**Background**

We mould plastic toys and want a remote control tracked stunt vehicle for children from six years up. Ordinary tracked toys drive and turn, and children tire of them. Ours needs a stunt at the press of one button: it rears up, goes on driving in that position, and comes down again at the next press. It will sell at about €40.

**Goals**

- Drive at 6 km/h or more on a hard floor, and turn on the spot.
- Rear up, or come down, in less than 1 s.
- Run for half an hour on one charge.
- Show two working headlights.
- Weigh 330 g with its battery.

**Constraints**

- Volume: 100,000 a year.
- Factory cost: €11 at most, without handset and packaging.
- Size when level: no more than 180 mm long, 165 mm wide and 85 mm high, to fit our carton.
- Ground clearance: at least 6 mm, for carpet edges.
- Battery: our stock 7.4 V, 1,200 mAh lithium-ion pack, 52 x 37 x 19 mm, on a flying lead with a two-pole JST RCY plug. It is charged through that plug.
- Radio: our 2.4 GHz handset, with two drive channels and one stunt button.
- Use: dry floors, carpet and paving. It will hit walls, and must survive a fall of 0.7 m from a table.
- Safety: EN 71-1 and EN IEC 62115. The battery may be reached only with a tool, and the fastener must stay with its cover.
- Making: we have no machining. Metal pieces must be bought or made from wire. Assembly is by hand, so small pieces that must be fitted by the dozen are too dear.

---

**What has to rear up**

The cheapest stunt is a wheelie on drive torque alone. With a friction of 1 the tracks can push with no more than the weight, so the front lifts only if the centre of mass lies higher above the floor than it lies ahead of the rear axle. Midway along a wheelbase of 103 mm, that means 51.5 mm up, in a toy at most 85 mm high with its battery and tracks low down. It fails, and it could not hold the position anyway.

So I split the vehicle. Two side frames carry the tracks; the hull hangs between them and swings up about the rear axle. The hull and its contents come to about 267 g. I estimate their centre at some 37 mm ahead of the axle, so the lift takes 0.267 x 9.81 x 0.037 = 0.10 N m, most of all at the start, when the hull lies level.

The swing is 100 degrees. On the way the tail meets the floor and lifts the rear wheels. At the end it stands on two small rollers, and I estimate that three tenths of the weight stay on the front of the tracks, which should let it drive on.

The drive motors could sit in the frames. A 130-size motor is 15.1 mm across its flats; with two 1.3 mm walls the frame would be 17.7 mm deep instead of 10.6. The vehicle would grow to 164 mm, nearly all of the 165 allowed, and motor wires would cross a joint that swings. I keep all electrics in the hull. Each output shaft passes through the middle of the pivot, so the swing changes neither track length nor tension.

**Driving the tracks**

Turning on the spot is the steady load. With 3.7 N of weight, a friction of 1 and 103 mm of track on the floor, the scrubbing moment is 3.7 x 0.103 / 4 = 0.095 N m. Over track centres 126 mm apart that is 0.76 N a side, or 16 mN m at an effective radius of 21.4 mm. I rate each drive at 22 mN m to cover plain bores and carpet.

The motor is a brushed 130 wound for 7.4 V: 19,000 rpm free, 5 mN m stalled. Two spur stages, 9:36 and 10:42, give 16.8:1. With 80% efficiency the 22 mN m asks 1.6 mN m of the motor, a third of its stall torque. At the 54 mN m of its current limit a track pulls 2.5 N, more than half the vehicle's weight, so on a floor it slips before the motor stalls.

Two motors end to end need 2 x 38 = 76 mm over their shafts, and the hull is 73.4 mm wide inside. I set them crosswise, one ahead of the other. That lets both drive units be the same pieces, one unit turned half round: one mould each for case and cover instead of two. The cost aim decides this, and it decides plain greased bores over ball bearings too.

The output gear and its shaft are one acetal moulding. A 3 mm steel rod, 119 mm long, runs through both shafts almost to the sprockets' middle. The pivot sleeve surrounds each shaft and reaches into the sprocket's hub. In a fall the rod and the sleeve back up the plastic shaft.

**Lifting the hull without breaking teeth**

A third 130 motor lies lengthwise over the battery. A spur train would need a brake to hold the hull up. A single-start worm with a lead of 1.57 mm on a 6 mm pitch diameter has a lead angle of 4.8 degrees, below the friction angle of about 6 in grease, so it should hold by itself, by a margin of one degree. Worm, clutch gear and pivot gear give 28 x 3.2 x 3.5 = 314:1.

The same ratio is a danger at the end stops. At full stall torque and 43% efficiency the motor would give roughly 5 mN m x 314 x 0.43 = 0.67 N m. If one frame met its stop first, that is 53 N on teeth of module 0.6 and 5 mm width, about 60 MPa. So each frame has its own ridge clutch on the cross shaft, and one spring of 7 to 9 N loads both. Ramps of 35 degrees at 4 mm radius slip at no more than about 0.12 N m at the frame. The tooth force falls to 9.5 N and the stress to about 11 MPa. Together the clutches still hold at least 0.17 N m against the 0.10 needed.

Two clutches also replace a position sensor: one run against a stop brings both frames into line. The controller sends a pulse of 0.8 s that rises to full over the first 0.3 s, so that the clutches take up the hull without riding over.

**Tracks and frames**

A track of separate links would mean 56 links and their pins in each vehicle, which the hand line rules out. Each track is one closed TPE loop, 24 mm wide, moulded in its fitted outline and peeled off the core. The wheels stretch it by 3.2 mm, for an estimated 1.4 N, so there is no tensioner.

Each frame is a PA6 tray with 1.3 mm walls and diagonal braces, since it holds the idler 103 mm from the pivot. It stands 0.8 mm clear of the track's edge. One headed steel pin, 2.5 x 20 mm, serves all six free wheels of the tracks: pressed into the frame for the idlers, pressed into the wheel for the rollers.

**Hull, battery and board**

At this volume every plastic piece is injection moulded. The ABS shells part at the height of the rear axle, so their seam also forms the half bearings of the pivot sleeves, and six screws from below close the hull. Long fits between plastic pieces have a draft of 0.6 degrees on both members, which keeps their play even. The gears are acetal and PA6. The rod and the small rollers' axles are stainless wire.

The pack lies in a bay in the floor. Its door has two tabs and a captive M2 screw in a heat-set insert. Plug and socket lie beside the pack and come out for charging. The board sits above the bay, with the radio, three motor bridges and their fuses; a slide switch in the floor cuts everything. Two 5 mm LEDs sit in tinted clear polycarbonate lenses. Every lead from motor, lamp and switch ends in a socket on the board.

**Putting it together**

Each gear case takes its motor, pin, gears and cover. The two units press together on the rod, and the flip unit snaps on in front, so the gearing drops into the lower shell as one piece. Board and nose roller follow, then the upper shell with windows, lamps and rollers. The frames press onto the hexagons of the pivot sleeves, a screw holds each sprocket, and the tracks are stretched on. The pack and its door go in last. For service, the tracks, sprockets and frames come off before the shells part.

**Check against the brief**

- Size: met, 160 x 150 x 76 mm against 180 x 165 x 85.
- Ground clearance: met, 7.5 mm under the switch's knob and 8 mm under the hull, where 6 is asked.
- Mass: missed. Hull 267 g, frames with wheels 76 g and tracks 36 g make about 379 g against 330. Before release, thinner walls in all the moulded pieces, tracks included but not the slender frames, must save the 49 g, which costs strength in a fall. How much they can give has to be worked out; if it isn't enough, the buyer must say whether a heavier vehicle will do.
- Speed: met on paper. At the rated 22 mN m, 12,800 rpm / 16.8 x 134.8 mm is 1.7 m/s, or 6.2 km/h, only 3% above the 6 asked, at an assumed efficiency and 7.4 V. Straight running is lighter; its drag has to be measured and the speed worked out for a run-down pack.
- Turning on the spot: met on paper, at a third of stall torque.
- Rearing up and coming down within 1 s: to be tested. At 180 degrees a second the swing takes 0.56 s, plus what the soft start costs.
- Driving while upright: to be tested, since only three tenths of the weight give grip, and the worm's hold has little margin. If it creeps, the worm needs a larger pitch diameter.
- Half an hour: met on paper. An estimated 1.4 A in a constant spin gives 1.2 / 1.4 = 0.86 h.
- Headlights, pack and plug: met, with two LEDs wired to the board, a bay of 62 x 38 x 19.5 mm for the pack and an RCY socket for its plug.
- Handset: three channels are provided; the radio link is to be tested.
- Fall of 0.7 m, knocks against walls, carpet and paving: to be tested.
- Safety: tool access and captive screw are provided; the rest of the standards is to be tested.
- Cost: not costed; before release, prices and assembly time have to be added up against the €11. Shared drive pieces, one-piece tracks, one wheel pin and plain bores serve it.
- Making: met. Plastic pieces are moulded; metal ones are bought or made from wire.
- Volume: not shown. Mould cavities, cycle times and the hand line's pace have to be worked out for 100,000 a year.
- Hand assembly: partly missed. The tracks need no links or pins, but 25 tapping screws are still driven by hand. Before release, snap hooks must replace those of the gear covers, worm case, its lugs, board and switch, 6 + 3 + 2 + 2 + 2 = 15, which leaves ten; the moulds get dearer, and the hooks' hold against the clutch spring and in a fall has to be tested.

Some weak spots stay open. The frame is slender: I estimate 0.9 mm of sideways movement at the idler for each newton. If the track comes off in hard turns, the frame needs thicker braces. The bores have no seals, so grit will wear them; a long run on paving must show whether they need sealing lips. The tail rollers and clutches depend on their grease, whose life is to be tested. The battery door has to be unscrewed for each charge. Thrown on its back, the vehicle must be set upright by hand. The buyer has yet to be asked about these last two.

The model below still has the heavier mouldings and all 25 screws.

design.py (build123d, millimetres) builds the pieces and their assembly, and ends with product, the parts list, where each made piece names the folder of its shop programs. Part 1 of 3:

FILE: design.py
"""Radio-controlled tracked stunt vehicle: a hull that swings about the rear axle between two track frames."""

import math
from functools import cache

from build123d import *


# Places are measured from the middle of the rear axle: x toward the tail, y across, z up.
# Pieces that stand across the vehicle are drawn in side view, with their own z pointing outward.
DRAFT, LEAST_DRAFT = 1, 0.6
PRESS, LIGHT_PRESS = 0.04, 0.02  # interference of pressed fits
PLAY, PIN_PLAY, FINE_PLAY = 0.2, 0.15, 0.1  # on the diameter of running fits: in plastic, on steel pins and in the gears
GATE_ROOM = 0.1  # over the scar of a gate

# Tapping screws 2.2
SCREW_D, SCREW_HEAD_D, SCREW_HEAD_H, SHORT_SCREW, LONG_SCREW = 2.2, 4.2, 1.8, 6.5, 9.5
PILOT_D, CLEAR_D, HEAD_ROOM_D, BOSS_D, SEAT_T = 1.8, 2.4, 4.7, 4.6, 1.5

# The door's captive M2 screw, the washer that keeps it in the door, and its heat-set insert
DOOR_SCREW_D, DOOR_SCREW_L, DOOR_HEAD_D, DOOR_HEAD_H, INSERT_D, INSERT_L = 2, 6, 4, 1.6, 3, 4
NECK_D, NECK_L, RETAINER_D, RETAINER_BORE, RETAINER_T = 1.4, 3, 4, 1.6, 0.5

# Track: on the wheels its 28 links have a pitch of 12.25, as the sprocket's 11 teeth have at the middle of the band
WHEELBASE, TRACK_Y, TRACK_W = 103, 63, 24
BAND_R, BAND_T, ARCH_R = 20.1, 1.4, 145
LINKS, FIRST_LINK_X = 28, 0.4
TRACK_GRIP = 0.65  # the end wheels and the upper roller stand so far out in the free track: 3.2 mm of stretch, 1.4 N of tension
RIB_H, RIB_FOOT, RIB_TIP, RIB_L, RIB_STAGGER = 2.5, 2, 1.5, 18.5, 4
COG_H, COG_FOOT, COG_TIP, COG_L = 1.3, 2.4, 1.6, 6
LUG_H, LUG_FOOT, LUG_TIP, LUG_W, LUG_TIP_W = 4.6, 2.4, 1.4, 6.8, 5.6
AXLE_Z = BAND_R + BAND_T + RIB_H
ARCH = (-WHEELBASE / 2, -math.sqrt((ARCH_R - BAND_R) ** 2 - (WHEELBASE / 2) ** 2))
ARCH_ANGLE = math.asin(WHEELBASE / 2 / (ARCH_R - BAND_R))

# Wheels and track rollers
WHEEL_W, WHEEL_WALL, GROOVE_W, GROOVE_DRAFT = 23, 1.2, 7.6, 2
DISH_Z = GROOVE_W / 2 + WHEEL_WALL
FLANGE_R, DRUM_R = BAND_R + TRACK_GRIP, BAND_R - COG_H + TRACK_GRIP
DOME_H, DIMPLE_D, DIMPLE_DEPTH, WHEEL_HUB_D, WEB_T = 1.6, 8, 1.4, 8.6, 1.4
PEG_D, PEG_HOLE_D, PEG_R, PEG_TOP, SPROCKET_PEGS_AT, IDLER_PEGS_AT = 5, 2.4, 13.3, 10.5, 20, 34
SPROCKET_TEETH, TOOTH_FOOT, TOOTH_TIP = 11, 2.2, 1.6  # flanks of 10 degrees, which the cogs don't climb
PAD_D, PAD_R, PAD_H, PADS_AT, IDLER_HOLE_D = 9, 11, 2, 35, 4.8
IDLER_SEAT, SPROCKET_HUB_D, NOSE_ROOM_D = 2.4, 12, 9.6
ROLLER_R, ROLLER_W, ROLLER_HUB_D, ROLLER_HOLE_D, KEY_W, KEY_H = 13, 21, 5.4, 2.9, 2.4, 1.6
UPPER_ROLLER_X = -43
IDLER = (-WHEELBASE, 0)
LOWER_ROLLER = (-63.5, ROLLER_R - BAND_R)
UPPER_ROLLER = (UPPER_ROLLER_X, ARCH[1] + math.sqrt((ARCH_R + TRACK_GRIP - ROLLER_R) ** 2 - (UPPER_ROLLER_X - ARCH[0]) ** 2))
WHEEL_PIN_D, WHEEL_PIN_L, WHEEL_PIN_HEAD_D, WHEEL_PIN_HEAD_H, KNURL_L = 2.5, 20, 4.4, 1, 6

# Side frame: corners (x, z, radius). All of it lies inside the path of the track's cogs.
FRAME_IN, FRAME_SEAT, FRAME_OUT, FRAME_WALL, FRAME_RIB = 39.6, 44.5, 50.2, 1.3, 1
FRAME_OUTLINE = [(-107.8, -3.8, 4.4), (-92, -8.5, 15), (-65, -14, 10), (-48, -11.6, 10), (-28, -15.5, 20), (13, -14, 13), (14, 13.6, 4),
                 (-46.5, 24, 4.2), (-50, 1.5, 2.5), (-86, 4.5, 20), (-107.8, 4.9, 4.4)]
FRAME_NOSE_X, FRAME_STEP_X, BEAM_TOP = -99.4, -53.3, 5.5
FRAME_BRACES = [[(-99.8, 3.8), (-91, -8), (-81, 3.4), (-69.5, -12.2), LOWER_ROLLER, (-56.5, 1.2)], [UPPER_ROLLER, (-34, 4.8)], [(-22, 3.6), (-5, 1)],
                [(-51.2, 1.6), (-43, -11.8), (-34, 4.8), (-25, -14.6), (-16.3, -5.2), (-8, -14), (-3.5, -5.2)], [(3, -4), (7.6, -10.8)], [(7.4, 11), (12.8, 3)]]
FRAME_HUB_D, FRAME_BOSS_D, FRAME_BOSS_END = 14, 6.8, TRACK_Y - DISH_Z - 0.2
GUSSET_R, GUSSETS_AT = 15.5, (150, 180, 210)
FRONT_HUB_D, FRONT_HUB_H = 8.4, 1
FLIP = 100  # the hull stands upright on its tail rollers, and three tenths of the weight stay on the tracks

# Hull: the roof's rows are x and the heights at y = 0, 14, 28 and 42
WALL, ROOF_WALL, SIDE_DRAFT, HALF_W, TAIL_X, TAIL_CORNER_R, SHOULDER_R = 1.8, 1.9, 2, 38.5, 26.5, 6.5, 5
ROOF_STEP = 14
ROOF = [(-128, 8, 9.5, 12, 11), (-112, 14.5, 15.5, 17.5, 16.5), (-96, 20.5, 20.8, 22, 20.5), (-80, 25.5, 25.3, 26.3, 23), (-64, 31, 30, 29, 25),
        (-48, 36.3, 34.8, 31.5, 26), (-32, 39.5, 38.2, 34.2, 27.3), (-16, 41.2, 40, 36, 28.5), (0, 40.2, 39.2, 36, 29.3), (16, 37, 36.5, 34.5, 30.3), (32, 33, 32.8, 31.8, 29.5)]
NOSE = [(-110.5, 2, 0), (-105, 18, 5), (-79.5, 36.6, 0), (-66, HALF_W, 0)]
NOSE_TOP, FACET_LEAN, CHEEK_SWEEP, BROW_R = 50, 9, (6, 9), 1.6
FLOOR_Z, LAND_H, TAIL_R = -16, 1.6, 16
CHIN = [(-88.5, 2, 0), (-86.5, 29, 5), (-79, 35.8, 0), (-66, 37.9, 0)]
LIP_H, LIP_T, LIP_GAP = 1.5, 0.9, 0.1
SPINE = [(-81, 3.8), (-86.5, 4.2), (-86.5, 6.5), (-81, 8.8), (-66, 8.6), (-8, 5.6)]
SPINE_HOLLOW = [(-78, 6.6), (-66, 6.6), (-14, 3.8)]
SPINE_H, SPINE_FALL = 2.6, 0.022
CHANNEL, CHANNEL_DEPTH = [(-100, 4.15), (-81, 3.7)], 0.9
SCOOPS = [([(-94, 12.2), (-73.5, 10.6), (-60, 13), (-48, 22.5), (-55.5, 26.5), (-75, 25.3), (-81.5, 25), (-84, 17.5), (-93, 15)], 0.5),
          ([(-92, 13), (-72.5, 11.5), (-64, 21.5), (-78.5, 19), (-83, 15)], 0.9)]
FENDER, FENDER_H = [(-79, 25.8), (-55, 27), (-48, 28.2), (-24, 28.8), (-23, 35), (-73.5, 34.2), (-77, 31.5)], 0.5
WINDOW = [(-67, 9.1), (-13.5, 6.3), (-11, 22.5), (-13, 25.5), (-20.5, 27), (-22, 28.6), (-23.5, 27.6), (-46, 27.6), (-49, 25), (-53, 19.5), (-58, 15.5), (-67, 10.8)]
WINDOW_SEAT, WINDOW_PROUD, WINDOW_GAP, BEVEL_FROM, BEVEL_FALL = 0.7, 1.3, 0.15, 23.5, 0.22
WINDOW_FACETS = [([(-70, 5), (-48.5, 5), (-41.5, 11.5), (-31.5, 22.2), (-35.5, 30), (-70, 30)], 0.3), ([(-71, 4), (-47, 4), (-66, 18), (-71, 18)], 0.6)]
WINDOW_PEG_D, WINDOW_PEGS = 2.4, [(-42, 14, 31.5), (-20, 14, 35.5)]
PYLON, PYLON_HALF_W = [(-14.5, 33, 0), (-8.7, 48.2, 2.5), (3.8, 48.4, 2), (7.5, 33, 0)], 15.6
PYLON_PANEL, PYLON_PANEL_X, PYLON_PANEL_Z = (6, 20), -2, 47.8
TAIL_LUG, TAIL_LUG_HALF_W = [(20.5, 33.5, 0), (31.1, 37, 2.6), (31.5, 31.5, 2.6), (24, 26.5, 0)], 3.2
TAIL_POCKET, TAIL_POCKET_Z = (6, 2.4), 28.4  # under the lug

# Small rollers
ROOF_AXLE, ROOF_ROLLER_D, ROOF_ROLLER_W, ROOF_AXLE_L = (-5.6, 45.2), 12, 4, 40
TAIL_AXLE, TAIL_ROLLER_D, TAIL_ROLLER_W, TAIL_AXLE_L = (28.7, 33.5), 6.8, 3.6, 14.4
SMALL_AXLE_D, AXLE_CHAMFER, CAP_D, CAP_H, CAP_PROUD = 1.5, 0.2, 3.2, 2.9, 0.3
ROOF_ROLLER_ROOM = 0.6  # the roof is hollowed under each roller
NOSE_AXLE, NOSE_ROLLER_D, NOSE_ROLLER_W, NOSE_CROWN = (-104.6, 10), 17.2, 7.6, 2.4
SLOT_HALF_W, SLOT_END_X, SLOT_WALL = 4.1, -94, 1.4
DOWEL_D, SHORT_DOWEL, LONG_DOWEL = 2, 12, 20
FORK_L, FORK_TOP = 4.2, NOSE_AXLE[1] + 0.9  # the posts that carry the nose roller's pin

# Headlights: the outline lies along the nose's facet, toward the tail and up
LENS_ALONG, LENS_Z = 18.2, 11.4
LENS = [(-9, -7.5, 1), (9, -7.5, 1), (9, 7.4, 0.6), (-6.6, 7.4, 1), (-9, 4.8, 1)]
LENS_RIM, LENS_PROUD, LENS_TABLE, LENS_WALL = 3.4, 4.8, 0.5, 1.3
LENS_WINDOW, LED_SEAT_Z = [(-7.9, -6.7, 1.6), (7.9, -6.7, 1.6), (7.9, 6.5, 1.6), (-7.9, 6.5, 2)], -4.4
LED_D, LED_FLANGE_D, LED_FLANGE_H, LED_H, LED_LEAD_L, LED_PITCH = 5, 5.8, 1, 8.6, 4, 2.54

# 130-size motor, to the outline of the FA-130
MOTOR_D, MOTOR_FLATS, MOTOR_L, MOTOR_SHAFT_D, MOTOR_SHAFT_L, MOTOR_SHAFT_END = 20.1, 15.1, 25, 2, 9.4, 28.6
MOTOR_NOSE_D, MOTOR_NOSE_L, MOTOR_TAIL_D, MOTOR_TAIL_L, MOTOR_PLAY = 6.15, 1.7, 10, 2.3, 0.1
TAB_X, TAB_Y, TAB_L, TAB_W, TAB_T = 3, 7.3, 3, 1.6, 0.4

# Track drive, 16.8:1, greased
MODULE, SHIFT, THINNING, SPREAD, PRESSURE_ANGLE = 0.5, 0.3, 0.02, 0.05, 20
PINION_TEETH, FIRST_WHEEL_TEETH, SECOND_PINION_TEETH, OUTPUT_TEETH = 9, 36, 10, 42
DRIVE_ANGLE = 68
COMPOUND_R = MODULE * (SECOND_PINION_TEETH + OUTPUT_TEETH) / 2 + SPREAD
MOTOR_R = COMPOUND_R + MODULE * (PINION_TEETH + FIRST_WHEEL_TEETH) / 2 + SPREAD
COMPOUND, MOTOR = [(r * math.cos(math.radians(DRIVE_ANGLE)), r * math.sin(math.radians(DRIVE_ANGLE))) for r in (COMPOUND_R, MOTOR_R)]
CASE_IN, CASE_WALL, CASE_OUT, MOTOR_SLEEVE_L = (MOTOR_L + MOTOR_TAIL_L) / 2 + MOTOR_PLAY, 1.4, 24.3, 16
CHAMBER = [(0, 0, 11.3), (*COMPOUND, 10.1), (*MOTOR, 4), (*COMPOUND, 10.1)]
CASE_SCREWS, CASE_DOWEL = [(-10.8, 10), (1.6, 26), (9.9, -9.9)], (-9.9, -9.9)
STAY, STAY_D, STAY_PEG_L, SHAFT_ROOM_D = (2.8, 7), 3.8, 4, 3.6
FOOT_Y, FOOT_Z, FOOT_W, FOOT_H = 10, -12.6, 4.6, 7.4
VENT_W, VENT_L, VENTS_Y = 1.6, 11, (-3.5, 0, 3.5)
PINION_Y, PINION_W = 15.9, 5
FIRST_WHEEL_Y, FIRST_WHEEL_W, OUTPUT_Y, OUTPUT_W, END_PLAY = 16.6, 2.8, 19.8, 4, 0.2
JOURNAL_D, OUTPUT_D, OUTPUT_HEX, OUTPUT_HEX_L, OUTPUT_END = 5.8, 7, 5.2, 4.5, 65
ROD_D, ROD_L, ROD_CHAMFER = 3, 119, 0.4

# Flip drive, 314:1. Worm, gears, clutch ridges and jaws are greased (PTFE grease, friction 0.1).
# The pivot gear has 7 teeth to each flat of its hexagon and a clutch has one ridge to each tooth of its pinion,
# so the pieces go together any way round, and one run against a stop brings both frames into line.
PIVOT_MODULE, PIVOT_TEETH, PIVOT_PINION_TEETH = 0.6, 42, 12
WORM_WHEEL_TEETH, WORM_PINION_TEETH, CLUTCH_TEETH = 28, 10, 32
CROSS_X = -(PIVOT_MODULE * (PIVOT_TEETH + PIVOT_PINION_TEETH) / 2 + SPREAD)
WORM_PITCH_D, WORM_L, WORM_Z, WORM_LEAD = 6, 9.6, 16, math.pi * MODULE
WORM_GEAR_Z = WORM_Z - (WORM_PITCH_D + MODULE * WORM_WHEEL_TEETH) / 2 - SPREAD
WORM_GEAR = (CROSS_X - math.sqrt((PIVOT_MODULE * (WORM_PINION_TEETH + CLUTCH_TEETH) / 2) ** 2 - WORM_GEAR_Z**2), WORM_GEAR_Z)
FLIP_MOTOR_X, WORM_X = WORM_GEAR[0] - 7.6, WORM_GEAR[0] - 5.4
WORM_WHEEL_W, WORM_PINION_W, CLUTCH_Y, CLUTCH_W = 3, 5, 2.4, 3.8
WORM_CASE_IN, CLUTCH_ROOM_R = (MOTOR_D + MOTOR_PLAY) / 2, 10.5
TUBE_D, TUBE_HEX, TUBE_CORE_D, PIVOT_Y, PIVOT_W, STUB_D, STUB_END, STUB_CHAMFER = 5.3, 4.2, 3, 29.6, 5, 5.4, 40.6, 0.3
# One clutch for each frame: the spring's 7 to 9 N on ramps of 35 degrees, 4 mm from the axis, hold up to 0.12 N m at that frame
RIDGE_FOOT, RIDGE_H, RAMP, RIDGE_FROM = 1.6, 0.5, 35, 3.3
CLUTCH_D, DISC_Y, THRUST_RING_D, THRUST_RING_H = 9.6, 7, 6.8, 0.5
JAWS, JAW_BORE, JAW_L, SPIGOT_D, SPIGOT_END = 3, 6.4, 6, 4.2, 1
SPRING_D, SPRING_WIRE, SPRING_COILS, SPRING_L, SPRING_FREE = 6, 0.7, 7, 10, 13.5
CLUTCH_END = DISC_Y - 0.1
SLEEVE_D, SLEEVE_HEX, SLEEVE_NOSE_D, SLEEVE_END = 11.6, 9.8, 9, OUTPUT_END - OUTPUT_HEX_L - 0.3
COLLAR_WALL, COLLAR_END, CROSS_COLLAR_END, COLLAR_WEB = 1.7, 44.2, 42.6, (4.2, 2.8)
COLLAR_R, CROSS_COLLAR_R = (SLEEVE_D + PLAY) / 2 + COLLAR_WALL, (STUB_D + PLAY) / 2 + COLLAR_WALL
WORM_CASE_SCREWS = [(-29.6, -7.6), (-28.6, 25), (-53.5, 27.6)]
CLIP_T, CLIP_W, CLIP_BARB, CLIP_PLAY = 1.2, 6, 0.8, 0.1
WORM_CASE_LUG, WORM_CASE_LUG_Z, WORM_CASE_LUG_W = (-44.5, 15), 12.4, 6.4

# Battery box, door, switch, board and the shells' screws
PACK = (37, 52, 19)  # two 18500 cells side by side
BAY_X, BAY_L, BAY_W, BAY_TOP, BAY_WALL, BAY_R = -61.5, 38, 62, 5, 1.4, 2
PACK_ROOM, FENCE, FENCE_H = 0.35, (30, 1.2), 3.5
PACK_Y = (PACK[1] - BAY_W) / 2 + PACK_ROOM
DOOR_L, DOOR_W, DOOR_T, DOOR_GAP = BAY_L + 3.8, BAY_W + 3.8, 1.5, 0.2
DOOR_SCREW_X, DOOR_EAR_D, DOOR_EAR_H, DOOR_TAB_Y, DOOR_TAB_W, DOOR_TAB_L, DOOR_TAB_T = -36.6, 7.2, 3.8, 12, 7, 2.2, 1.3
SOCKET, PLUG, PLUG_DEPTH, POLE_PITCH = (14, 6.5, 4.2), (13, 5.2, 2.8), 7, 2.5  # JST RCY, on flying leads
LEAD_PADS, LEAD_PITCH, LEAD_PAD_HOLE_D, LEAD_HOLE_D = (-70, 27), 4.2, 0.85, 3.4
TIE_BORE, TIE_T, TIE_W, TIE_HEAD = 2.7, 1, 2.5, 4
SWITCH_AT, SWITCH_Z, SWITCH_BODY, SWITCH_HOLES, SWITCH_PLATE_T = (-29, 19), -8.5, (10.5, 5.8, 5.5), 15, 0.5  # SS-12F15
KNOB, KNOB_L, SWITCH_TRAVEL, SWITCH_WELL, SWITCH_PIN_PITCH, SWITCH_PIN_L = 3, 8, 3, (9, 12), 3, 3
BOARD_X, BOARD_HALF_W, BOARD_NOTCH, BOARD_Z, BOARD_T, BOARD_CORNER_R = (-81, -51), 29.5, (-64, 13.2), 12, 1.2, 1.5
BOARD_SCREWS = [(-77.5, 26), (-77.5, -26)]
BOARD_RESTS = [(-57.5, 21), (-57.5, -21)]
BOARD_SOCKETS = {"switch": (-54.8, 25.3), "left motor": (-54.8, 17.5), "right motor": (-54.8, -25.3), "flip motor": (-54.8, -17.5),
                 "left lamp": (-77.9, 15), "right lamp": (-77.9, -15)}
SOCKET_PITCH, SOCKET_H = 2, 6  # JST PH
SHELL_SCREWS = [(-90, 11, 8, 19), (-32, 30, 17.5, 29.5), (18.2, 30.4, 17.5, 30)]  # x, y, joint and end of the pilot hole
WELL_WALL = 1.2


# ---------------------------------------------------------------- shapes that many pieces use


def lean(height, angle=DRAFT):
    return height * math.tan(math.radians(angle))


def level(z):
    return Plane.XY.offset(z)


def post(d, start, end, draft=0):
    """A round post, d across at its start; draft narrows it toward its end."""
    way = Vector(end) - Vector(start)
    plane = Plane(origin=start, z_dir=way)
    return Solid.make_cone(d / 2, d / 2 - lean(way.length, draft), way.length, plane) if draft else Solid.make_cylinder(d / 2, way.length, plane)


def upright(d, at, z0, z1, draft=0):
    return post(d, (*at[:2], z0), (*at[:2], z1), draft)


def rounded(corners, z=0):
    """A closed outline through corners (x, y) or (x, y, radius)."""
    points, runs = [Vector(c[0], c[1], z) for c in corners], []
    for k, (point, corner) in enumerate(zip(points, corners)):
        radius = corner[2] if len(corner) > 2 else 0
        back, on = (points[k - 1] - point).normalized(), (points[(k + 1) % len(points)] - point).normalized()
        half = math.acos(back.dot(on)) / 2
        reach = radius / math.tan(half)
        runs.append([point + back * reach, point + (back + on).normalized() * (radius / math.sin(half) - radius), point + on * reach] if radius > 0 else [point])
    edges = []
    for run, following in zip(runs, runs[1:] + runs[:1]):
        edges += [Edge.make_three_point_arc(*run)] if len(run) == 3 else []
        edges.append(Edge.make_line(run[-1], following[0]))
    return Wire(edges)


def inset(corners, by):
    """The corners of an outline that lies further in by so much."""
    points = [Vector(c[0], c[1]) for c in corners]
    turn = math.copysign(1, sum(a.cross(b).Z for a, b in zip(points, points[1:] + points[:1])))
    moved = []
    for k, (point, corner) in enumerate(zip(points, corners)):
        come, go = (point - points[k - 1]).normalized(), (points[(k + 1) % len(points)] - point).normalized()
        place = point + Vector(0, 0, turn).cross(come + go) * (by / (1 + come.dot(go)))
        radius = corner[2] if len(corner) > 2 else 0
        moved.append((place.X, place.Y, max(radius - math.copysign(1, come.cross(go).Z * turn) * by, 0.3) if radius else 0))
    return moved


def both_sides(half):
    return half + [(c[0], -c[1], *c[2:]) for c in half[::-1]]


def oblong(at, length, width, radius=0):
    return [(at[0] + a * length / 2, at[1] + b * width / 2, radius) for a, b in ((-1, -1), (1, -1), (1, 1), (-1, 1))]


def hexagon(flats):
    return [(flats / math.sqrt(3) * math.cos(k * math.pi / 3), flats / math.sqrt(3) * math.sin(k * math.pi / 3)) for k in range(6)]


def prism(outline, z0, z1, draft=0):
    """An outline drawn up from z0 to z1; draft narrows it toward z1."""
    face = Face(outline if isinstance(outline, Wire) else rounded(outline)).moved(Pos(0, 0, z0))
    solid = Solid.extrude(face, (0, 0, z1 - z0))
    walls = [f for f in solid.faces() if abs(f.normal_at().Z) < 0.01]
    return solid.draft(walls, level(z0), draft if z1 > z0 else -draft) if draft else solid


def across(corners, half_width):
    """A side view drawn across the vehicle."""
    return Rot(90, 0, 0) * prism(corners, -half_width, half_width)


def wrapped(circles, more=0):
    """The outline of a string laid anticlockwise round circles (x, y, radius)."""
    touch = []
    for (x0, y0, r0), (x1, y1, r1) in zip(circles, circles[1:] + circles[:1]):
        touch.append(math.atan2(y1 - y0, x1 - x0) - math.acos((r0 - r1) / math.hypot(x1 - x0, y1 - y0)))
    on = lambda c, a: (c[0] + (c[2] + more) * math.cos(a), c[1] + (c[2] + more) * math.sin(a))
    edges = []
    for k, circle in enumerate(circles):
        come, go = touch[k - 1], touch[k]
        edges.append(Edge.make_three_point_arc(on(circle, come), on(circle, come + (go - come) % math.tau / 2), on(circle, go)))
        edges.append(Edge.make_line(on(circle, go), on(circles[(k + 1) % len(circles)], go)))
    return Wire(edges)


def section(corners):
    """Half of a round piece's section, (radius, z), ready to be revolved."""
    return Plane.XZ * Face(rounded(corners))


def gear_face(teeth, shift, module=MODULE):
    """Involute teeth, one of them on +x."""
    angle, pitch = math.radians(PRESSURE_ANGLE), module * teeth / 2
    base, tip, root = pitch * math.cos(angle), pitch + module * (1 + shift - 0.1 * (shift > 0)), pitch - module * (1.25 - shift)
    involute = lambda r: math.tan(a := math.acos(min(base / r, 1))) - a
    half = lambda r: (module * (math.pi / 2 + 2 * shift * math.tan(angle)) - THINNING) / (2 * pitch) + involute(pitch) - involute(r)
    at = lambda r, a: (r * math.cos(a), r * math.sin(a))
    start, step, edges = max(base, root), math.tau / teeth, []
    radii = [root if start - root < 0.15 else start, start + 0.4 * (tip - start), tip]
    for k in range(teeth):
        rise, fall = ([at(r, k * step + way * half(r)) for r in radii[::-way]] for way in (-1, 1))
        foot, heel, following = at(root, k * step - half(root)), at(root, k * step + half(root)), at(root, (k + 1) * step - half(root))
        edges += [Edge.make_line(foot, rise[0])] if radii[0] > root else []
        edges += [Edge.make_three_point_arc(*rise), Edge.make_line(rise[-1], fall[0]), Edge.make_three_point_arc(*fall)]
        edges += [Edge.make_line(fall[-1], heel)] if radii[0] > root else []
        edges.append(Edge.make_line(heel, following))
    return Face(Wire(edges))


def lead_in(d, at, z, way, size=0.3):
    """The chamfer at the mouth of a bore that runs from z along way (1 or -1)."""
    return upright(d + 2 * size, at, z, z + way * size, 45)


def pilot(at, z0, z1):
    """The hole for a tapping screw that enters at z0."""
    return [upright(PILOT_D, at, z0, z1, LEAST_DRAFT), lead_in(PILOT_D, at, z0, math.copysign(1, z1 - z0))]


# ---------------------------------------------------------------- hull


@cache
def under_roof(lift=0, per_x=0, per_y=0):
    """All that lies under the roof's surface, when that is lifted and tilted."""
    sections = []
    for x, *heights in ROOF:
        top = [(x, k * ROOF_STEP, heights[abs(k)] + lift + per_x * x + per_y * k * ROOF_STEP) for k in range(-3, 4)]
        corners = [top[-1], (x, top[-1][1], -40), (x, top[0][1], -40), top[0]]
        sections.append(Wire([Edge.make_spline(top, parameters=list(range(7))), *(Edge.make_line(a, b) for a, b in zip(corners, corners[1:]))]))
    return Solid.make_loft(sections)


def plan(nose=NOSE, less=0):
    """The hull's outline from above."""
    return both_sides(nose + [(TAIL_X - less, HALF_W - less, TAIL_CORNER_R - less)])


def facet_way():
    return (Vector(NOSE[2][:2]) - Vector(NOSE[1][:2])).normalized()


def nose_facets(wall):
    """The front, the two cheeks that lean back, and the facets of the headlights."""
    beyond = Vector(NOSE[3][:2]) * 3 - Vector(NOSE[2][:2]) * 2
    foot = both_sides(NOSE[:3] + [(beyond.X, beyond.Y, 0), (TAIL_X + 10, HALF_W + 5, 0)])
    top = inset(foot, lean(NOSE_TOP, SIDE_DRAFT))
    for k, sweep in zip((1, 2), CHEEK_SWEEP):
        corner = Vector(NOSE[k][:2]) + facet_way() * sweep + facet_way().cross(Vector(0, 0, lean(NOSE_TOP, FACET_LEAN)))
        top[k], top[-1 - k] = (corner.X, corner.Y, NOSE[k][2]), (corner.X, -corner.Y, NOSE[k][2])
    return Solid.make_loft([rounded(inset(foot, wall)), rounded(inset(top, wall), NOSE_TOP)], ruled=True)


@cache
def skin(wall=0):
    """The hull above the seam, or with a wall the room inside it."""
    front = ROOF[0][0] + 2
    with BuildPart() as hull:
        add(prism(oblong(((front + TAIL_X) / 2, 0), TAIL_X - front - 2 * wall, 2 * (HALF_W - wall), TAIL_CORNER_R - wall), 0, 50, SIDE_DRAFT))
        add(under_roof(-ROOF_WALL if wall else 0), mode=Mode.INTERSECT)
        fillet(max(hull.faces(), key=lambda f: f.area * (f.center().Z > 1)).edges(), SHOULDER_R - wall)
        add(nose_facets(wall), mode=Mode.INTERSECT)
        if not wall:
            fillet([e for e in hull.edges() if all(v.X < NOSE[3][0] and v.Z > 8 for v in e.vertices()) and min(abs(v.Y) for v in e.vertices()) < NOSE[1][1]], BROW_R)
    return hull.part


def lens_plane(side):
    """On the headlight's facet: z points out of the hull, y up."""
    along = facet_way()
    out = Vector(-along.Y, along.X, 0)
    place = Vector(NOSE[1][:2]) + along * LENS_ALONG - out * lean(LENS_Z, FACET_LEAN)
    return Plane(origin=(place.X, side * place.Y, LENS_Z), x_dir=(-side * along.X, -along.Y, 0), z_dir=(out.X, side * out.Y, lean(1, FACET_LEAN)))


def lens_window(side):
    return [(-side * u, v, r) for u, v, r in LENS_WINDOW]


def sided(corners, side):
    return [(c[0], side * c[1], *c[2:]) for c in corners]


def sunk(corners, depth):
    """What a recess of that depth takes from the roof."""
    return prism(corners, 0, 50) - under_roof(-depth)


def lip(gap=0):
    """The step by which the shells locate; it stops at the collars and at the nose roller."""
    ring = prism(inset(plan(), WALL - LIP_T - gap), 0, LIP_H + gap)
    reach = COLLAR_R + 0.8 - gap, CROSS_X - CROSS_COLLAR_R - 0.8 + gap
    return ring.cut(prism(oblong((sum(reach) / 2, 0), reach[0] - reach[1], 3 * HALF_W), -1, 5), prism(oblong(NOSE_AXLE[:1] + (0,), 30, 2 * (SLOT_HALF_W + SLOT_WALL + 1 - gap)), -1, 5))


def collar_limit(end, way):
    return prism(oblong((0, 0), 60, 2 * end), 0, way * 12, DRAFT)


def collars(way):
    """Half bearings on the seam, for the pivot sleeves and the cross shaft, with a web between them"""
    rounds = ((0, COLLAR_R, COLLAR_END), (CROSS_X, CROSS_COLLAR_R, CROSS_COLLAR_END))
    halves = [post(2 * r, (x, side * (HALF_W - WALL / 2), 0), (x, side * (end + 1), 0)) & collar_limit(end, way) for x, r, end in rounds for side in (-1, 1)]
    return halves + [prism(oblong((CROSS_X / 2, side * (HALF_W + COLLAR_WEB[0] / 2 - 0.5)), -CROSS_X, COLLAR_WEB[0]), 0, way * COLLAR_WEB[1]) for side in (-1, 1)]


def collar_bores():
    return [post(d + PLAY, (x, side * (HALF_W - WALL - 1), 0), (x, side * end, 0), LEAST_DRAFT) for x, d, end in ((0, SLEEVE_D, COLLAR_END + 1), (CROSS_X, STUB_D, STUB_END + END_PLAY + GATE_ROOM)) for side in (-1, 1)]


def roller_slot(more=0):
    return oblong((SLOT_END_X + more - 15, 0), 30, 2 * (SLOT_HALF_W + more))


def pin_notch():
    """Open downward: it takes the lower shell's forks, and its roof keeps the nose roller's pin in them"""
    x, z = NOSE_AXLE
    half, top = FORK_L / 2 + 0.1, z + (DOWEL_D + PIN_PLAY) / 2
    return across([(x - half - lean(z), -0.1), (x + half + lean(z), -0.1), (x + half, top, 0.3), (x - half, top, 0.3)], SLOT_HALF_W + SLOT_WALL + 0.6)


def pin_forks():
    """Two posts, in whose forks the nose roller's pin lies"""
    x, z = NOSE_AXLE
    half = (DOWEL_D + PIN_PLAY) / 2
    gap = across([(x - half, z - half, half - 0.05), (x + half, z - half, half - 0.05), (x + half + 0.2, FORK_TOP + 1), (x - half - 0.2, FORK_TOP + 1)], HALF_W)
    return [prism(oblong((x, side * (SLOT_HALF_W + SLOT_WALL / 2 + 0.2)), FORK_L, SLOT_WALL), FORK_TOP, 0, -LEAST_DRAFT) - gap for side in (-1, 1)]


def shell_screws():
    return [(x, side * y, joint, end) for x, y, joint, end in SHELL_SCREWS for side in (-1, 1)]


def pylon(wall=0):
    corners = [(x, z if r else PYLON[0][1], r) for x, z, r in inset(PYLON, wall)]
    return across(corners, PYLON_HALF_W + 1) & prism(oblong((0, 0), 60, 2 * (PYLON_HALF_W - wall)), PYLON[0][1] - 1, 55, 1.5 * DRAFT)


def make_upper_shell():
    spine_lift = SPINE_H + SPINE_FALL * SPINE[0][0]
    with BuildPart() as room:
        add([skin(WALL), pylon(ROOF_WALL), prism(both_sides(SPINE_HOLLOW), 20, 50) & under_roof(spine_lift - ROOF_WALL - 0.2, -SPINE_FALL)])
        add(prism(roller_slot(SLOT_WALL), 0, 30, -LEAST_DRAFT), mode=Mode.SUBTRACT)
        for x, y, joint, _ in shell_screws():
            add(upright(BOSS_D, (x, y), joint, 45, -LEAST_DRAFT), mode=Mode.SUBTRACT)
            tie = math.copysign(5, y) * (1 if x > SHELL_SCREWS[0][0] else 0)
            if tie:
                add(prism(oblong((x, y + tie), 1, 8), joint + 1, 45, -LEAST_DRAFT), mode=Mode.SUBTRACT)
        add([upright(2 * WINDOW_PEG_D, (x, side * y), z + 0.3, 45, -DRAFT) for x, y, z in WINDOW_PEGS for side in (-1, 1)], mode=Mode.SUBTRACT)
    with BuildPart() as shell:
        add(skin())
        add(prism(both_sides(SPINE), 15, 50) & under_roof(spine_lift, -SPINE_FALL))
        add([prism(sided(FENDER, side), 15, 50) & Pos(0, 0, FENDER_H) * skin() for side in (-1, 1)])
        add(pylon())
        add(prism(oblong((PYLON_PANEL_X, 0), *PYLON_PANEL, 1), PYLON_PANEL_Z, 50), mode=Mode.SUBTRACT)
        add(across(TAIL_LUG, TAIL_LUG_HALF_W + 1) & prism(oblong(TAIL_AXLE[:1] + (0,), 30, 2 * TAIL_LUG_HALF_W), 24, 42, DRAFT))
        add(Rot(0, 90, 0) * prism(oblong((-TAIL_POCKET_Z, 0), *TAIL_POCKET), TAIL_X - 0.8, TAIL_X + 6, -DRAFT), mode=Mode.SUBTRACT)
        add(sunk(both_sides(CHANNEL), CHANNEL_DEPTH), mode=Mode.SUBTRACT)
        for side in (-1, 1):
            add([sunk(sided(corners, side), depth) for corners, depth in SCOOPS], mode=Mode.SUBTRACT)
            add(sunk(inset(sided(WINDOW, side), -WINDOW_GAP), WINDOW_SEAT), mode=Mode.SUBTRACT)
            add(post(ROOF_ROLLER_D + 2 * ROOF_ROLLER_ROOM, *[(ROOF_AXLE[0], side * y, ROOF_AXLE[1]) for y in (PYLON_HALF_W, ROOF_AXLE_L / 2 + 1)]), mode=Mode.SUBTRACT)
        add(room.part, mode=Mode.SUBTRACT)
        add(lip(LIP_GAP), mode=Mode.SUBTRACT)
        add(prism(roller_slot(), -0.1, 30, -LEAST_DRAFT), mode=Mode.SUBTRACT)
        add(pin_notch(), mode=Mode.SUBTRACT)
        add(collars(1))
        add(collar_bores(), mode=Mode.SUBTRACT)
        add([lens_plane(side).location * prism(lens_window(side), -WALL - 0.3, 3) for side in (-1, 1)], mode=Mode.SUBTRACT)
        add([post(SMALL_AXLE_D - LIGHT_PRESS, (x, -PYLON_HALF_W - 1, z), (x, PYLON_HALF_W + 1, z)) for x, z in (ROOF_AXLE, TAIL_AXLE)], mode=Mode.SUBTRACT)
        add([upright(WINDOW_PEG_D, (x, side * y), z, 45) for x, y, z in WINDOW_PEGS for side in (-1, 1)], mode=Mode.SUBTRACT)
        add([cut for x, y, joint, end in shell_screws() for cut in pilot((x, y), joint, end)], mode=Mode.SUBTRACT)
    return shell.part


def tub(wall=0):
    """The hull below the seam, or with a wall the room inside it"""
    rim = inset(plan(), wall)
    floor = inset(plan(CHIN, lean(-FLOOR_Z, SIDE_DRAFT)), wall)
    floor = [(x - 0.7 * wall * (x < CHIN[2][0] - 2), y, r) for x, y, r in floor]
    rows = [rounded(inset(rim, -lean(LIP_H, LEAST_DRAFT)), LIP_H) if wall else rounded(rim), rounded(inset(rim, lean(LAND_H, SIDE_DRAFT)), -LAND_H + wall / 2), rounded(floor, FLOOR_Z + wall)]
    barrel = [(-120, 5), (-120, FLOOR_Z + wall - 0.01), (TAIL_X + 0.2 - wall, FLOOR_Z + wall - 0.01, TAIL_R - wall), (TAIL_X + 0.2 - wall, 5)]
    return Solid.make_loft(rows, ruled=True) & across(barrel, HALF_W + 2)


def door_tab_slots():
    return [prism(oblong((BAY_X - DOOR_L / 2 + 1.5, side * DOOR_TAB_Y), 3, DOOR_TAB_W + 2 * DOOR_GAP), FLOOR_Z, FLOOR_Z + WALL + DOOR_TAB_T + 0.5) for side in (-1, 1)]


def knob_slot():
    return oblong(SWITCH_AT, KNOB + SWITCH_TRAVEL + 0.6, KNOB + 0.6)


def make_lower_shell():
    low, ledge, deck = FLOOR_Z + 1, FLOOR_Z + DOOR_T, BAY_TOP + BAY_WALL
    ear, insert_floor = FLOOR_Z + DOOR_EAR_H, FLOOR_Z + DOOR_EAR_H + INSERT_L + 1.5
    switch_screws = [(SWITCH_AT[0] + way * SWITCH_HOLES / 2, SWITCH_AT[1]) for way in (-1, 1)]
    lugs = [(WORM_CASE_LUG[0], side * WORM_CASE_LUG[1]) for side in (-1, 1)]
    well_d = HEAD_ROOM_D + 2 * WELL_WALL
    with BuildPart() as fittings:
        # battery box, with a rim that carries the door and is open at the door's tabs
        add(prism(oblong((BAY_X, 0), BAY_L + 2 * BAY_WALL, BAY_W + 2 * BAY_WALL, BAY_R + BAY_WALL), deck, low, -DRAFT))
        rim = prism(oblong((BAY_X, 0), DOOR_L + 2 * BAY_WALL, DOOR_W + 2 * BAY_WALL, BAY_R + 2 * BAY_WALL), low, ledge + BAY_WALL)
        add(rim.cut(*[prism(oblong((BAY_X - DOOR_L / 2, side * DOOR_TAB_Y), 8, DOOR_TAB_W + 2 * DOOR_GAP), low - 1, 0) for side in (-1, 1)]))
        add(upright(DOOR_EAR_D + 2 * BAY_WALL, (DOOR_SCREW_X, 0), low, ear + BAY_WALL, DRAFT))
        add(upright(2 * INSERT_D, (DOOR_SCREW_X, 0), insert_floor + WELL_WALL, low, -DRAFT))
        # wells of the shells' screws, and pads for the drive units
        add([upright(well_d, (x, y), joint, FLOOR_Z, -LEAST_DRAFT) for x, y, joint, _ in shell_screws()])
        add([upright(well_d, (0, side * FOOT_Y), FOOT_Z, low, -DRAFT) for side in (-1, 1)])
        # seat of the switch
        add(prism(oblong(SWITCH_AT, *(size + 2 * BAY_WALL for size in SWITCH_WELL), 2), SWITCH_Z, low, -DRAFT))
        add([upright(BOSS_D, at, SWITCH_Z, low, -DRAFT) for at in switch_screws])
        # posts for the board and the worm case
        add([upright(BOSS_D, at, BOARD_Z, BAY_TOP + 0.5, -DRAFT) for at in BOARD_SCREWS])
        add([upright(2, at, BOARD_Z, BAY_TOP + 0.5, -DRAFT) for at in BOARD_RESTS])
        add([upright(BOSS_D, at, WORM_CASE_LUG_Z, BAY_TOP + 0.5, -DRAFT) for at in lugs])
        # the wall that closes the nose roller's slot
        add(prism(roller_slot(SLOT_WALL + 0.5), 0, FLOOR_Z, -LEAST_DRAFT) - prism(roller_slot(), 0, FLOOR_Z, LEAST_DRAFT))
    with BuildPart() as shell:
        add([tub(), lip()])
        add(tub(WALL) - fittings.part, mode=Mode.SUBTRACT)
        add(fittings.part & prism(inset(plan(), WALL + 0.5), 0, 30))
        add(pin_forks())
        add(collars(-1))
        add(collar_bores(), mode=Mode.SUBTRACT)
        bay = prism(oblong((BAY_X, 0), BAY_L, BAY_W, BAY_R), BAY_TOP, FLOOR_Z, -DRAFT)
        fence = prism(oblong((BAY_X, PACK_Y + PACK[1] / 2 + PACK_ROOM + FENCE[1] / 2), *FENCE), BAY_TOP, BAY_TOP - FENCE_H, DRAFT)  # keeps the pack off its leads
        add(bay - fence, mode=Mode.SUBTRACT)
        add([prism(oblong((BAY_X, 0), DOOR_L, DOOR_W, BAY_R + BAY_WALL), FLOOR_Z, ledge), *door_tab_slots()], mode=Mode.SUBTRACT)
        add([prism(oblong((DOOR_SCREW_X - 3, 0), 6, DOOR_EAR_D - 1), FLOOR_Z, ledge), upright(DOOR_EAR_D, (DOOR_SCREW_X, 0), ear, FLOOR_Z, -2 * DRAFT)], mode=Mode.SUBTRACT)
        add(upright(INSERT_D, (DOOR_SCREW_X, 0), ear, insert_floor), mode=Mode.SUBTRACT)
        add(upright(LEAD_HOLE_D, LEAD_PADS, BAY_TOP - 1, deck + 1), mode=Mode.SUBTRACT)
        add([prism(oblong(SWITCH_AT, *SWITCH_WELL, 1), SWITCH_Z - BAY_WALL, FLOOR_Z, -DRAFT), prism(knob_slot(), FLOOR_Z, SWITCH_Z)], mode=Mode.SUBTRACT)
        for x, y, joint, _ in shell_screws():
            add([upright(HEAD_ROOM_D, (x, y), joint - SEAT_T, FLOOR_Z - 1, -LEAST_DRAFT), upright(CLEAR_D, (x, y), 0, joint)], mode=Mode.SUBTRACT)
        for side in (-1, 1):
            add([upright(HEAD_ROOM_D, (0, side * FOOT_Y), FLOOR_Z, FOOT_Z - SEAT_T), upright(CLEAR_D, (0, side * FOOT_Y), FLOOR_Z, FOOT_Z)], mode=Mode.SUBTRACT)
        add([cut for at in switch_screws for cut in pilot(at, SWITCH_Z, FLOOR_Z + 0.9)], mode=Mode.SUBTRACT)
        add([cut for at in BOARD_SCREWS for cut in pilot(at, BOARD_Z, BAY_TOP + 1)], mode=Mode.SUBTRACT)
        add([cut for at in lugs for cut in pilot(at, WORM_CASE_LUG_Z, deck)], mode=Mode.SUBTRACT)
    return shell.part


def make_battery_door():
    top, front, tab_z = FLOOR_Z + DOOR_T, BAY_X - DOOR_L / 2, FLOOR_Z + WALL + 0.1
    with BuildPart() as door:
        with BuildSketch(level(FLOOR_Z)):
            with Locations((BAY_X, 0)):
                RectangleRounded(DOOR_L - 2 * DOOR_GAP, DOOR_W - 2 * DOOR_GAP, BAY_R + BAY_WALL)
            with Locations((DOOR_SCREW_X - 3, 0)):
                Rectangle(6, DOOR_EAR_D - 1 - 2 * DOOR_GAP)
        extrude(amount=DOOR_T)
        add(upright(DOOR_EAR_D - DOOR_GAP, (DOOR_SCREW_X, 0), FLOOR_Z, FLOOR_Z + DOOR_EAR_H, 2 * DRAFT))
        with BuildSketch(Plane.XZ) as tab:
            Polygon((front + DOOR_GAP, top - 0.5), (front + 1.6, top - 0.5), (front + 1.6, tab_z + DOOR_TAB_T), (front - DOOR_TAB_L + 0.4, tab_z + DOOR_TAB_T),
                    (front - DOOR_TAB_L, tab_z + 0.4), (front - DOOR_TAB_L + 0.4, tab_z), (front + DOOR_GAP, tab_z), align=None)
        for side in (-1, 1):
            extrude(Pos(0, side * DOOR_TAB_Y, 0) * tab.sketch, amount=DOOR_TAB_W / 2, both=True)
        with Locations(Plane((DOOR_SCREW_X, 0, FLOOR_Z), z_dir=(0, 0, -1))):
            CounterBoreHole(CLEAR_D / 2, HEAD_ROOM_D / 2, DOOR_EAR_H - RETAINER_T - SEAT_T)
        add(upright(RETAINER_D + FINE_PLAY, (DOOR_SCREW_X, 0), FLOOR_Z + DOOR_EAR_H - RETAINER_T, FLOOR_Z + DOOR_EAR_H), mode=Mode.SUBTRACT)
    return door.part


def make_right_window():
    with BuildPart() as window:
        add(sunk(WINDOW, WINDOW_SEAT))
        add(under_roof(WINDOW_PROUD), mode=Mode.INTERSECT)
        add(under_roof(WINDOW_PROUD + BEVEL_FROM * BEVEL_FALL, 0, -BEVEL_FALL), mode=Mode.INTERSECT)
        add([sunk(corners, depth - WINDOW_PROUD) for corners, depth in WINDOW_FACETS], mode=Mode.SUBTRACT)
        add([upright(WINDOW_PEG_D - PLAY / 2, peg, peg[2], 45) & under_roof(0) for peg in WINDOW_PEGS])
    return window.part


def make_left_window():
    with BuildPart() as window:
        add(mirror(make_right_window(), Plane.XZ, mode=Mode.PRIVATE))
    return window.part


def make_left_lens():
    """Glued into its window from outside; the LED sits in a socket behind its face."""
    hollow = inset(LENS_WINDOW, LENS_WALL)
    table = lambda corners: [(u * LENS_TABLE, v * LENS_TABLE) for u, v, _ in corners]
    sharp = lambda corners: [c[:2] for c in corners]
    with BuildPart() as lens:
        add(prism(LENS, 0, LENS_PROUD, DRAFT))
        add(Solid.make_loft([rounded(sharp(inset(LENS, -0.1)), z) for z in (0, LENS_RIM)] + [rounded(table(LENS), LENS_PROUD)], ruled=True), mode=Mode.INTERSECT)
        add(prism(inset(LENS_WINDOW, PIN_PLAY / 2), 0, -WALL))
        add(Solid.make_loft([rounded(sharp(hollow), -WALL), rounded(sharp(inset(hollow, 0.1)), LENS_RIM - LENS_WALL / 2), rounded(table(hollow), LENS_PROUD - LENS_WALL)], ruled=True), mode=Mode.SUBTRACT)
        add(upright(LED_D + 2.4, (0, 0), LED_SEAT_Z, LENS_PROUD - LENS_WALL + 0.1, -DRAFT))
        add([upright(LED_D + PLAY, (0, 0), LED_SEAT_Z, LENS_PROUD - LENS_WALL, LEAST_DRAFT), lead_in(LED_D + PLAY, (0, 0), LED_SEAT_Z, 1, 0.2)], mode=Mode.SUBTRACT)
    return lens.part


def make_right_lens():
    with BuildPart() as lens:
        add(mirror(make_left_lens(), Plane.YZ, mode=Mode.PRIVATE))
    return lens.part


def make_nose_roller():
    r, half, bore = NOSE_ROLLER_D / 2, NOSE_ROLLER_W / 2, (DOWEL_D - PRESS) / 2
    hub, rim, web = 2.4, r - 2.9, 1
    side = [(bore, half - 0.3), (bore + 0.3, half), (hub, half), (hub + 0.2, web), (rim - 0.2, web), (rim, half), (r, half, NOSE_CROWN)]
    with BuildPart() as roller:
        revolve(section(both_sides(side)), Axis.Z)
    return roller.part


def small_roller(d, width):
    """Nylon: it runs on its steel axle and on the acetal cap that lies in its outer face, in PTFE grease."""
    bore, seat, floor = (SMALL_AXLE_D + PIN_PLAY) / 2, (CAP_D + PLAY) / 2, CAP_PROUD - CAP_H - 0.1
    with BuildPart() as roller:
        revolve(section([(bore, -width), (d / 2, -width, 0.38 * width), (d / 2, 0, 0.42 * width), (seat, 0), (seat, floor), (bore, floor)]), Axis.Z)
    return roller.part


def make_roof_roller():
    return small_roller(ROOF_ROLLER_D, ROOF_ROLLER_W)


def make_tail_roller():
    return small_roller(TAIL_ROLLER_D, TAIL_ROLLER_W)


def make_axle_cap():
    bore = (SMALL_AXLE_D - PRESS) / 2
    with BuildPart() as cap:
        revolve(section([(bore, 0), (bore, 0.2 - CAP_H), (bore + 0.2, -CAP_H), (CAP_D / 2, -CAP_H), (CAP_D / 2, 0, 0.3)]), Axis.Z)
    return cap.part


def round_pin(d, length, edge):
    with BuildPart() as pin:
        Cylinder(d / 2, length)
        chamfer(pin.edges().filter_by(GeomType.CIRCLE), edge)
    return pin.part


def make_nose_pin():
    return round_pin(DOWEL_D, SHORT_DOWEL, AXLE_CHAMFER)


def make_roof_axle():
    return round_pin(SMALL_AXLE_D, ROOF_AXLE_L, AXLE_CHAMFER)


def make_tail_axle():
    return round_pin(SMALL_AXLE_D, TAIL_AXLE_L, AXLE_CHAMFER)


# ---------------------------------------------------------------- tracks, wheels and frames


def track_line(out):
    """The track's loop, so far outside the band's inner face: floor, sprocket, arch and idler."""
    r, s, c = BAND_R + out, math.sin(ARCH_ANGLE), math.cos(ARCH_ANGLE)
    rear, front = (r * s, r * c), (-WHEELBASE - r * s, r * c)
    return Wire([Edge.make_line((-WHEELBASE, -r), (0, -r)), Edge.make_three_point_arc((0, -r), (r, 0), rear),
                 Edge.make_three_point_arc(rear, (ARCH[0], ARCH[1] + ARCH_R + out), front), Edge.make_three_point_arc(front, (-WHEELBASE - r, 0), (-WHEELBASE, -r))])


def link_places(ahead=0):
    """One place a link, on the band's inner face: x along the track, y inward."""
    middle = BAND_R + BAND_T / 2
    wrap, arch = (math.pi - ARCH_ANGLE) * middle, 2 * ARCH_ANGLE * (ARCH_R + BAND_T / 2)
    length, places = 2 * wrap + arch + WHEELBASE, []
    for k in range(LINKS):
        s = (FIRST_LINK_X + ahead + k * length / LINKS) % length
        if s < wrap:
            centre, radius, turn = (0, 0), BAND_R, s / middle
        elif s < wrap + arch:
            centre, radius, turn = ARCH, ARCH_R, math.pi - ARCH_ANGLE + (s - wrap) / (ARCH_R + BAND_T / 2)
        elif s < 2 * wrap + arch:
            centre, radius, turn = IDLER, BAND_R, math.pi + ARCH_ANGLE + (s - wrap - arch) / middle
        else:
            centre, radius, turn = (s - length, 0), BAND_R, 0
        places.append(Pos(*centre) * Rot(0, 0, math.degrees(turn)) * Pos(0, -radius))
    return places

def make_track():  # moulded in the shape that it has on the wheels, not as a round ring
    half, root = TRACK_W / 2, -BAND_T / 2
    wedge = lambda foot, tip, y0, y1: [(-foot / 2, y0), (foot / 2, y0), (tip / 2, y1), (-tip / 2, y1)]
    rib, cog = wedge(RIB_FOOT, RIB_TIP, root, -BAND_T - RIB_H), wedge(COG_FOOT, COG_TIP, root, COG_H)
    lug = prism(wedge(LUG_FOOT, LUG_TIP, root, LUG_H), -half, half) & Rot(0, 90, 0) * prism(wedge(LUG_W, LUG_TIP_W, root, LUG_H), -half, half)
    link = [prism(rib, half - RIB_L, half), prism(cog, half - COG_L, half), prism(cog, -half, COG_L - half), lug]
    with BuildPart() as track:
        extrude(Face(track_line(BAND_T), [track_line(0)]), amount=half, both=True)
        add([place * feature for place in link_places() for feature in link])
        add([place * prism(rib, -half, RIB_L - half) for place in link_places(RIB_STAGGER)])
    return track.part


def drum_half(drum_r, flange_r, width, hub_r):
    """From the groove's floor out to the rim, and back into the dish."""
    groove, rim = GROOVE_W / 2, width / 2
    flange = [(flange_r, groove), (flange_r - 0.05, DISH_Z, 0.6), (drum_r, DISH_Z)] if flange_r > drum_r else [(drum_r, groove)]
    outside, inside = drum_r - lean(rim - DISH_Z), drum_r - WHEEL_WALL
    return [(hub_r, groove - lean(flange_r - hub_r, GROOVE_DRAFT)), *flange, (outside, rim, 0.4), (inside, rim, 0.4), (inside - lean(rim - DISH_Z), DISH_Z, 0.6)]


def wheel_blank(drum_r, flange_r, width, hub_d, dome=0):
    """Two dishes back to back, joined across the lugs' groove by the hub."""
    half = drum_half(drum_r, flange_r, width, hub_d / 2)
    crown = [(drum_r * 0.5, DISH_Z + 0.8 * dome, 25), (DIMPLE_D / 2, DISH_Z + dome), (HEAD_ROOM_D / 2, DISH_Z + dome - DIMPLE_DEPTH), (0, DISH_Z + dome - DIMPLE_DEPTH)] if dome else [(0, DISH_Z)]
    reach = BAND_R - LUG_H - 0.8
    with BuildPart() as wheel:
        revolve(section(half + crown + [(0, -DISH_Z)] + sided(half, -1)[::-1]), Axis.Z)
        if dome:  # four webs in the groove of the large wheels
            with BuildSketch():
                Polygon(*both_sides([(-reach, WEB_T / 2 - lean(reach, LEAST_DRAFT)), (0, WEB_T / 2), (reach, WEB_T / 2 - lean(reach, LEAST_DRAFT))])[::-1], align=None)
                Rectangle(WEB_T, 2 * reach)
            extrude(amount=GROOVE_W / 2 + 0.3, both=True)
    return wheel.part


def hollow_pegs(angle):
    spots = [(way * PEG_R * math.cos(math.radians(angle)), way * PEG_R * math.sin(math.radians(angle))) for way in (-1, 1)]
    return [upright(PEG_D, at, PEG_TOP, DISH_Z - 0.2, -DRAFT) - upright(PEG_HOLE_D, at, PEG_TOP, DISH_Z + 0.6, DRAFT) for at in spots]


def make_sprocket():
    shoulder, seat = OUTPUT_END - OUTPUT_HEX_L - TRACK_Y, OUTPUT_END - TRACK_Y
    tooth = [(-TOOTH_FOOT / 2, DRUM_R - 0.4), (TOOTH_FOOT / 2, DRUM_R - 0.4), (TOOTH_TIP / 2, FLANGE_R), (-TOOTH_TIP / 2, FLANGE_R)]
    with BuildPart() as wheel:
        add(wheel_blank(DRUM_R, DRUM_R, WHEEL_W, SPROCKET_HUB_D, DOME_H))
        with PolarLocations(0, SPROCKET_TEETH):
            add([prism(tooth, way * GROOVE_W / 2, way * (WHEEL_W / 2 - 0.4), LEAST_DRAFT) for way in (-1, 1)])
        add(hollow_pegs(SPROCKET_PEGS_AT))
        # the hub runs clear round the nose of the pivot sleeve, and meets it in a hard landing; the dish keeps the frame on that sleeve
        add([prism(hexagon(OUTPUT_HEX + PIN_PLAY), shoulder, seat + GATE_ROOM, LEAST_DRAFT), upright(NOSE_ROOM_D, (0, 0), shoulder, -DISH_Z, -DRAFT)], mode=Mode.SUBTRACT)
        add(lead_in(NOSE_ROOM_D + FINE_PLAY, (0, 0), -DISH_Z, 1), mode=Mode.SUBTRACT)
        add([upright(CLEAR_D, (0, 0), seat, seat + SEAT_T), upright(HEAD_ROOM_D - 0.3, (0, 0), seat + SEAT_T, WHEEL_W / 2, -DRAFT)], mode=Mode.SUBTRACT)
    return wheel.part


def make_idler():
    with BuildPart() as wheel:
        add(wheel_blank(DRUM_R, FLANGE_R, WHEEL_W, WHEEL_HUB_D, DOME_H))
        add(hollow_pegs(IDLER_PEGS_AT))
        with PolarLocations(PAD_R, 3, PADS_AT):
            add(upright(PAD_D, (0, 0), -DISH_Z + 0.2, -DISH_Z - PAD_H, 12))
        add([upright(WHEEL_PIN_D + PIN_PLAY, (0, 0), -DISH_Z, IDLER_SEAT), upright(IDLER_HOLE_D, (0, 0), IDLER_SEAT, WHEEL_W / 2, -DRAFT)], mode=Mode.SUBTRACT)
        add(lead_in(WHEEL_PIN_D + PIN_PLAY, (0, 0), IDLER_SEAT, -1), mode=Mode.SUBTRACT)
    return wheel.part


def make_track_roller():
    drum, pin_end = ROLLER_R - COG_H - 0.04, FRAME_SEAT - END_PLAY + WHEEL_PIN_L - TRACK_Y
    with BuildPart() as roller:
        add(wheel_blank(drum, ROLLER_R - 0.02, ROLLER_W, ROLLER_HUB_D + 1))
        add(upright(ROLLER_HUB_D, (0, 0), DISH_Z, ROLLER_W / 2, DRAFT))
        add(prism(oblong((0, drum - WHEEL_WALL - KEY_H / 2 + 0.4), KEY_W, KEY_H + 0.8, 0.5), DISH_Z - 0.2, ROLLER_W / 2 - 1, DRAFT))
        add([upright(WHEEL_PIN_D - PRESS, (0, 0), -DISH_Z, pin_end), lead_in(WHEEL_PIN_D - PRESS, (0, 0), -DISH_Z, 1)], mode=Mode.SUBTRACT)
        add(upright(ROLLER_HOLE_D, (0, 0), pin_end, ROLLER_W / 2, -DRAFT), mode=Mode.SUBTRACT)
    return roller.part


def wheel_pin_profile():
    r, head = WHEEL_PIN_D / 2, WHEEL_PIN_HEAD_D / 2
    return [(0, -WHEEL_PIN_HEAD_H), (head - 0.3, -WHEEL_PIN_HEAD_H), (head, 0.3 - WHEEL_PIN_HEAD_H), (head, 0), (r, 0), (r, WHEEL_PIN_L - 0.4), (r - 0.3, WHEEL_PIN_L), (0, WHEEL_PIN_L)]


def make_wheel_pin():
    with BuildPart() as pin:
        revolve(section(wheel_pin_profile()), Axis.Z)
    return pin.part


def collar_room(more=0):
    """The recess in a frame in which the hull's collars swing. The cross shaft's collar meets its wall at each end of the swing"""
    r, end = CROSS_COLLAR_R, math.radians(180 - FLIP)
    front, corner = CROSS_X - r - 0.5, r / math.tan(math.radians(FLIP / 2))
    far = (r * math.sin(end) + 40 * math.cos(end), 40 * math.sin(end) - r * math.cos(end))
    return inset([(-70, far[1]), (-70, BEAM_TOP), (front, BEAM_TOP, 2), (front, -r, r), (corner, -r), far], -more)
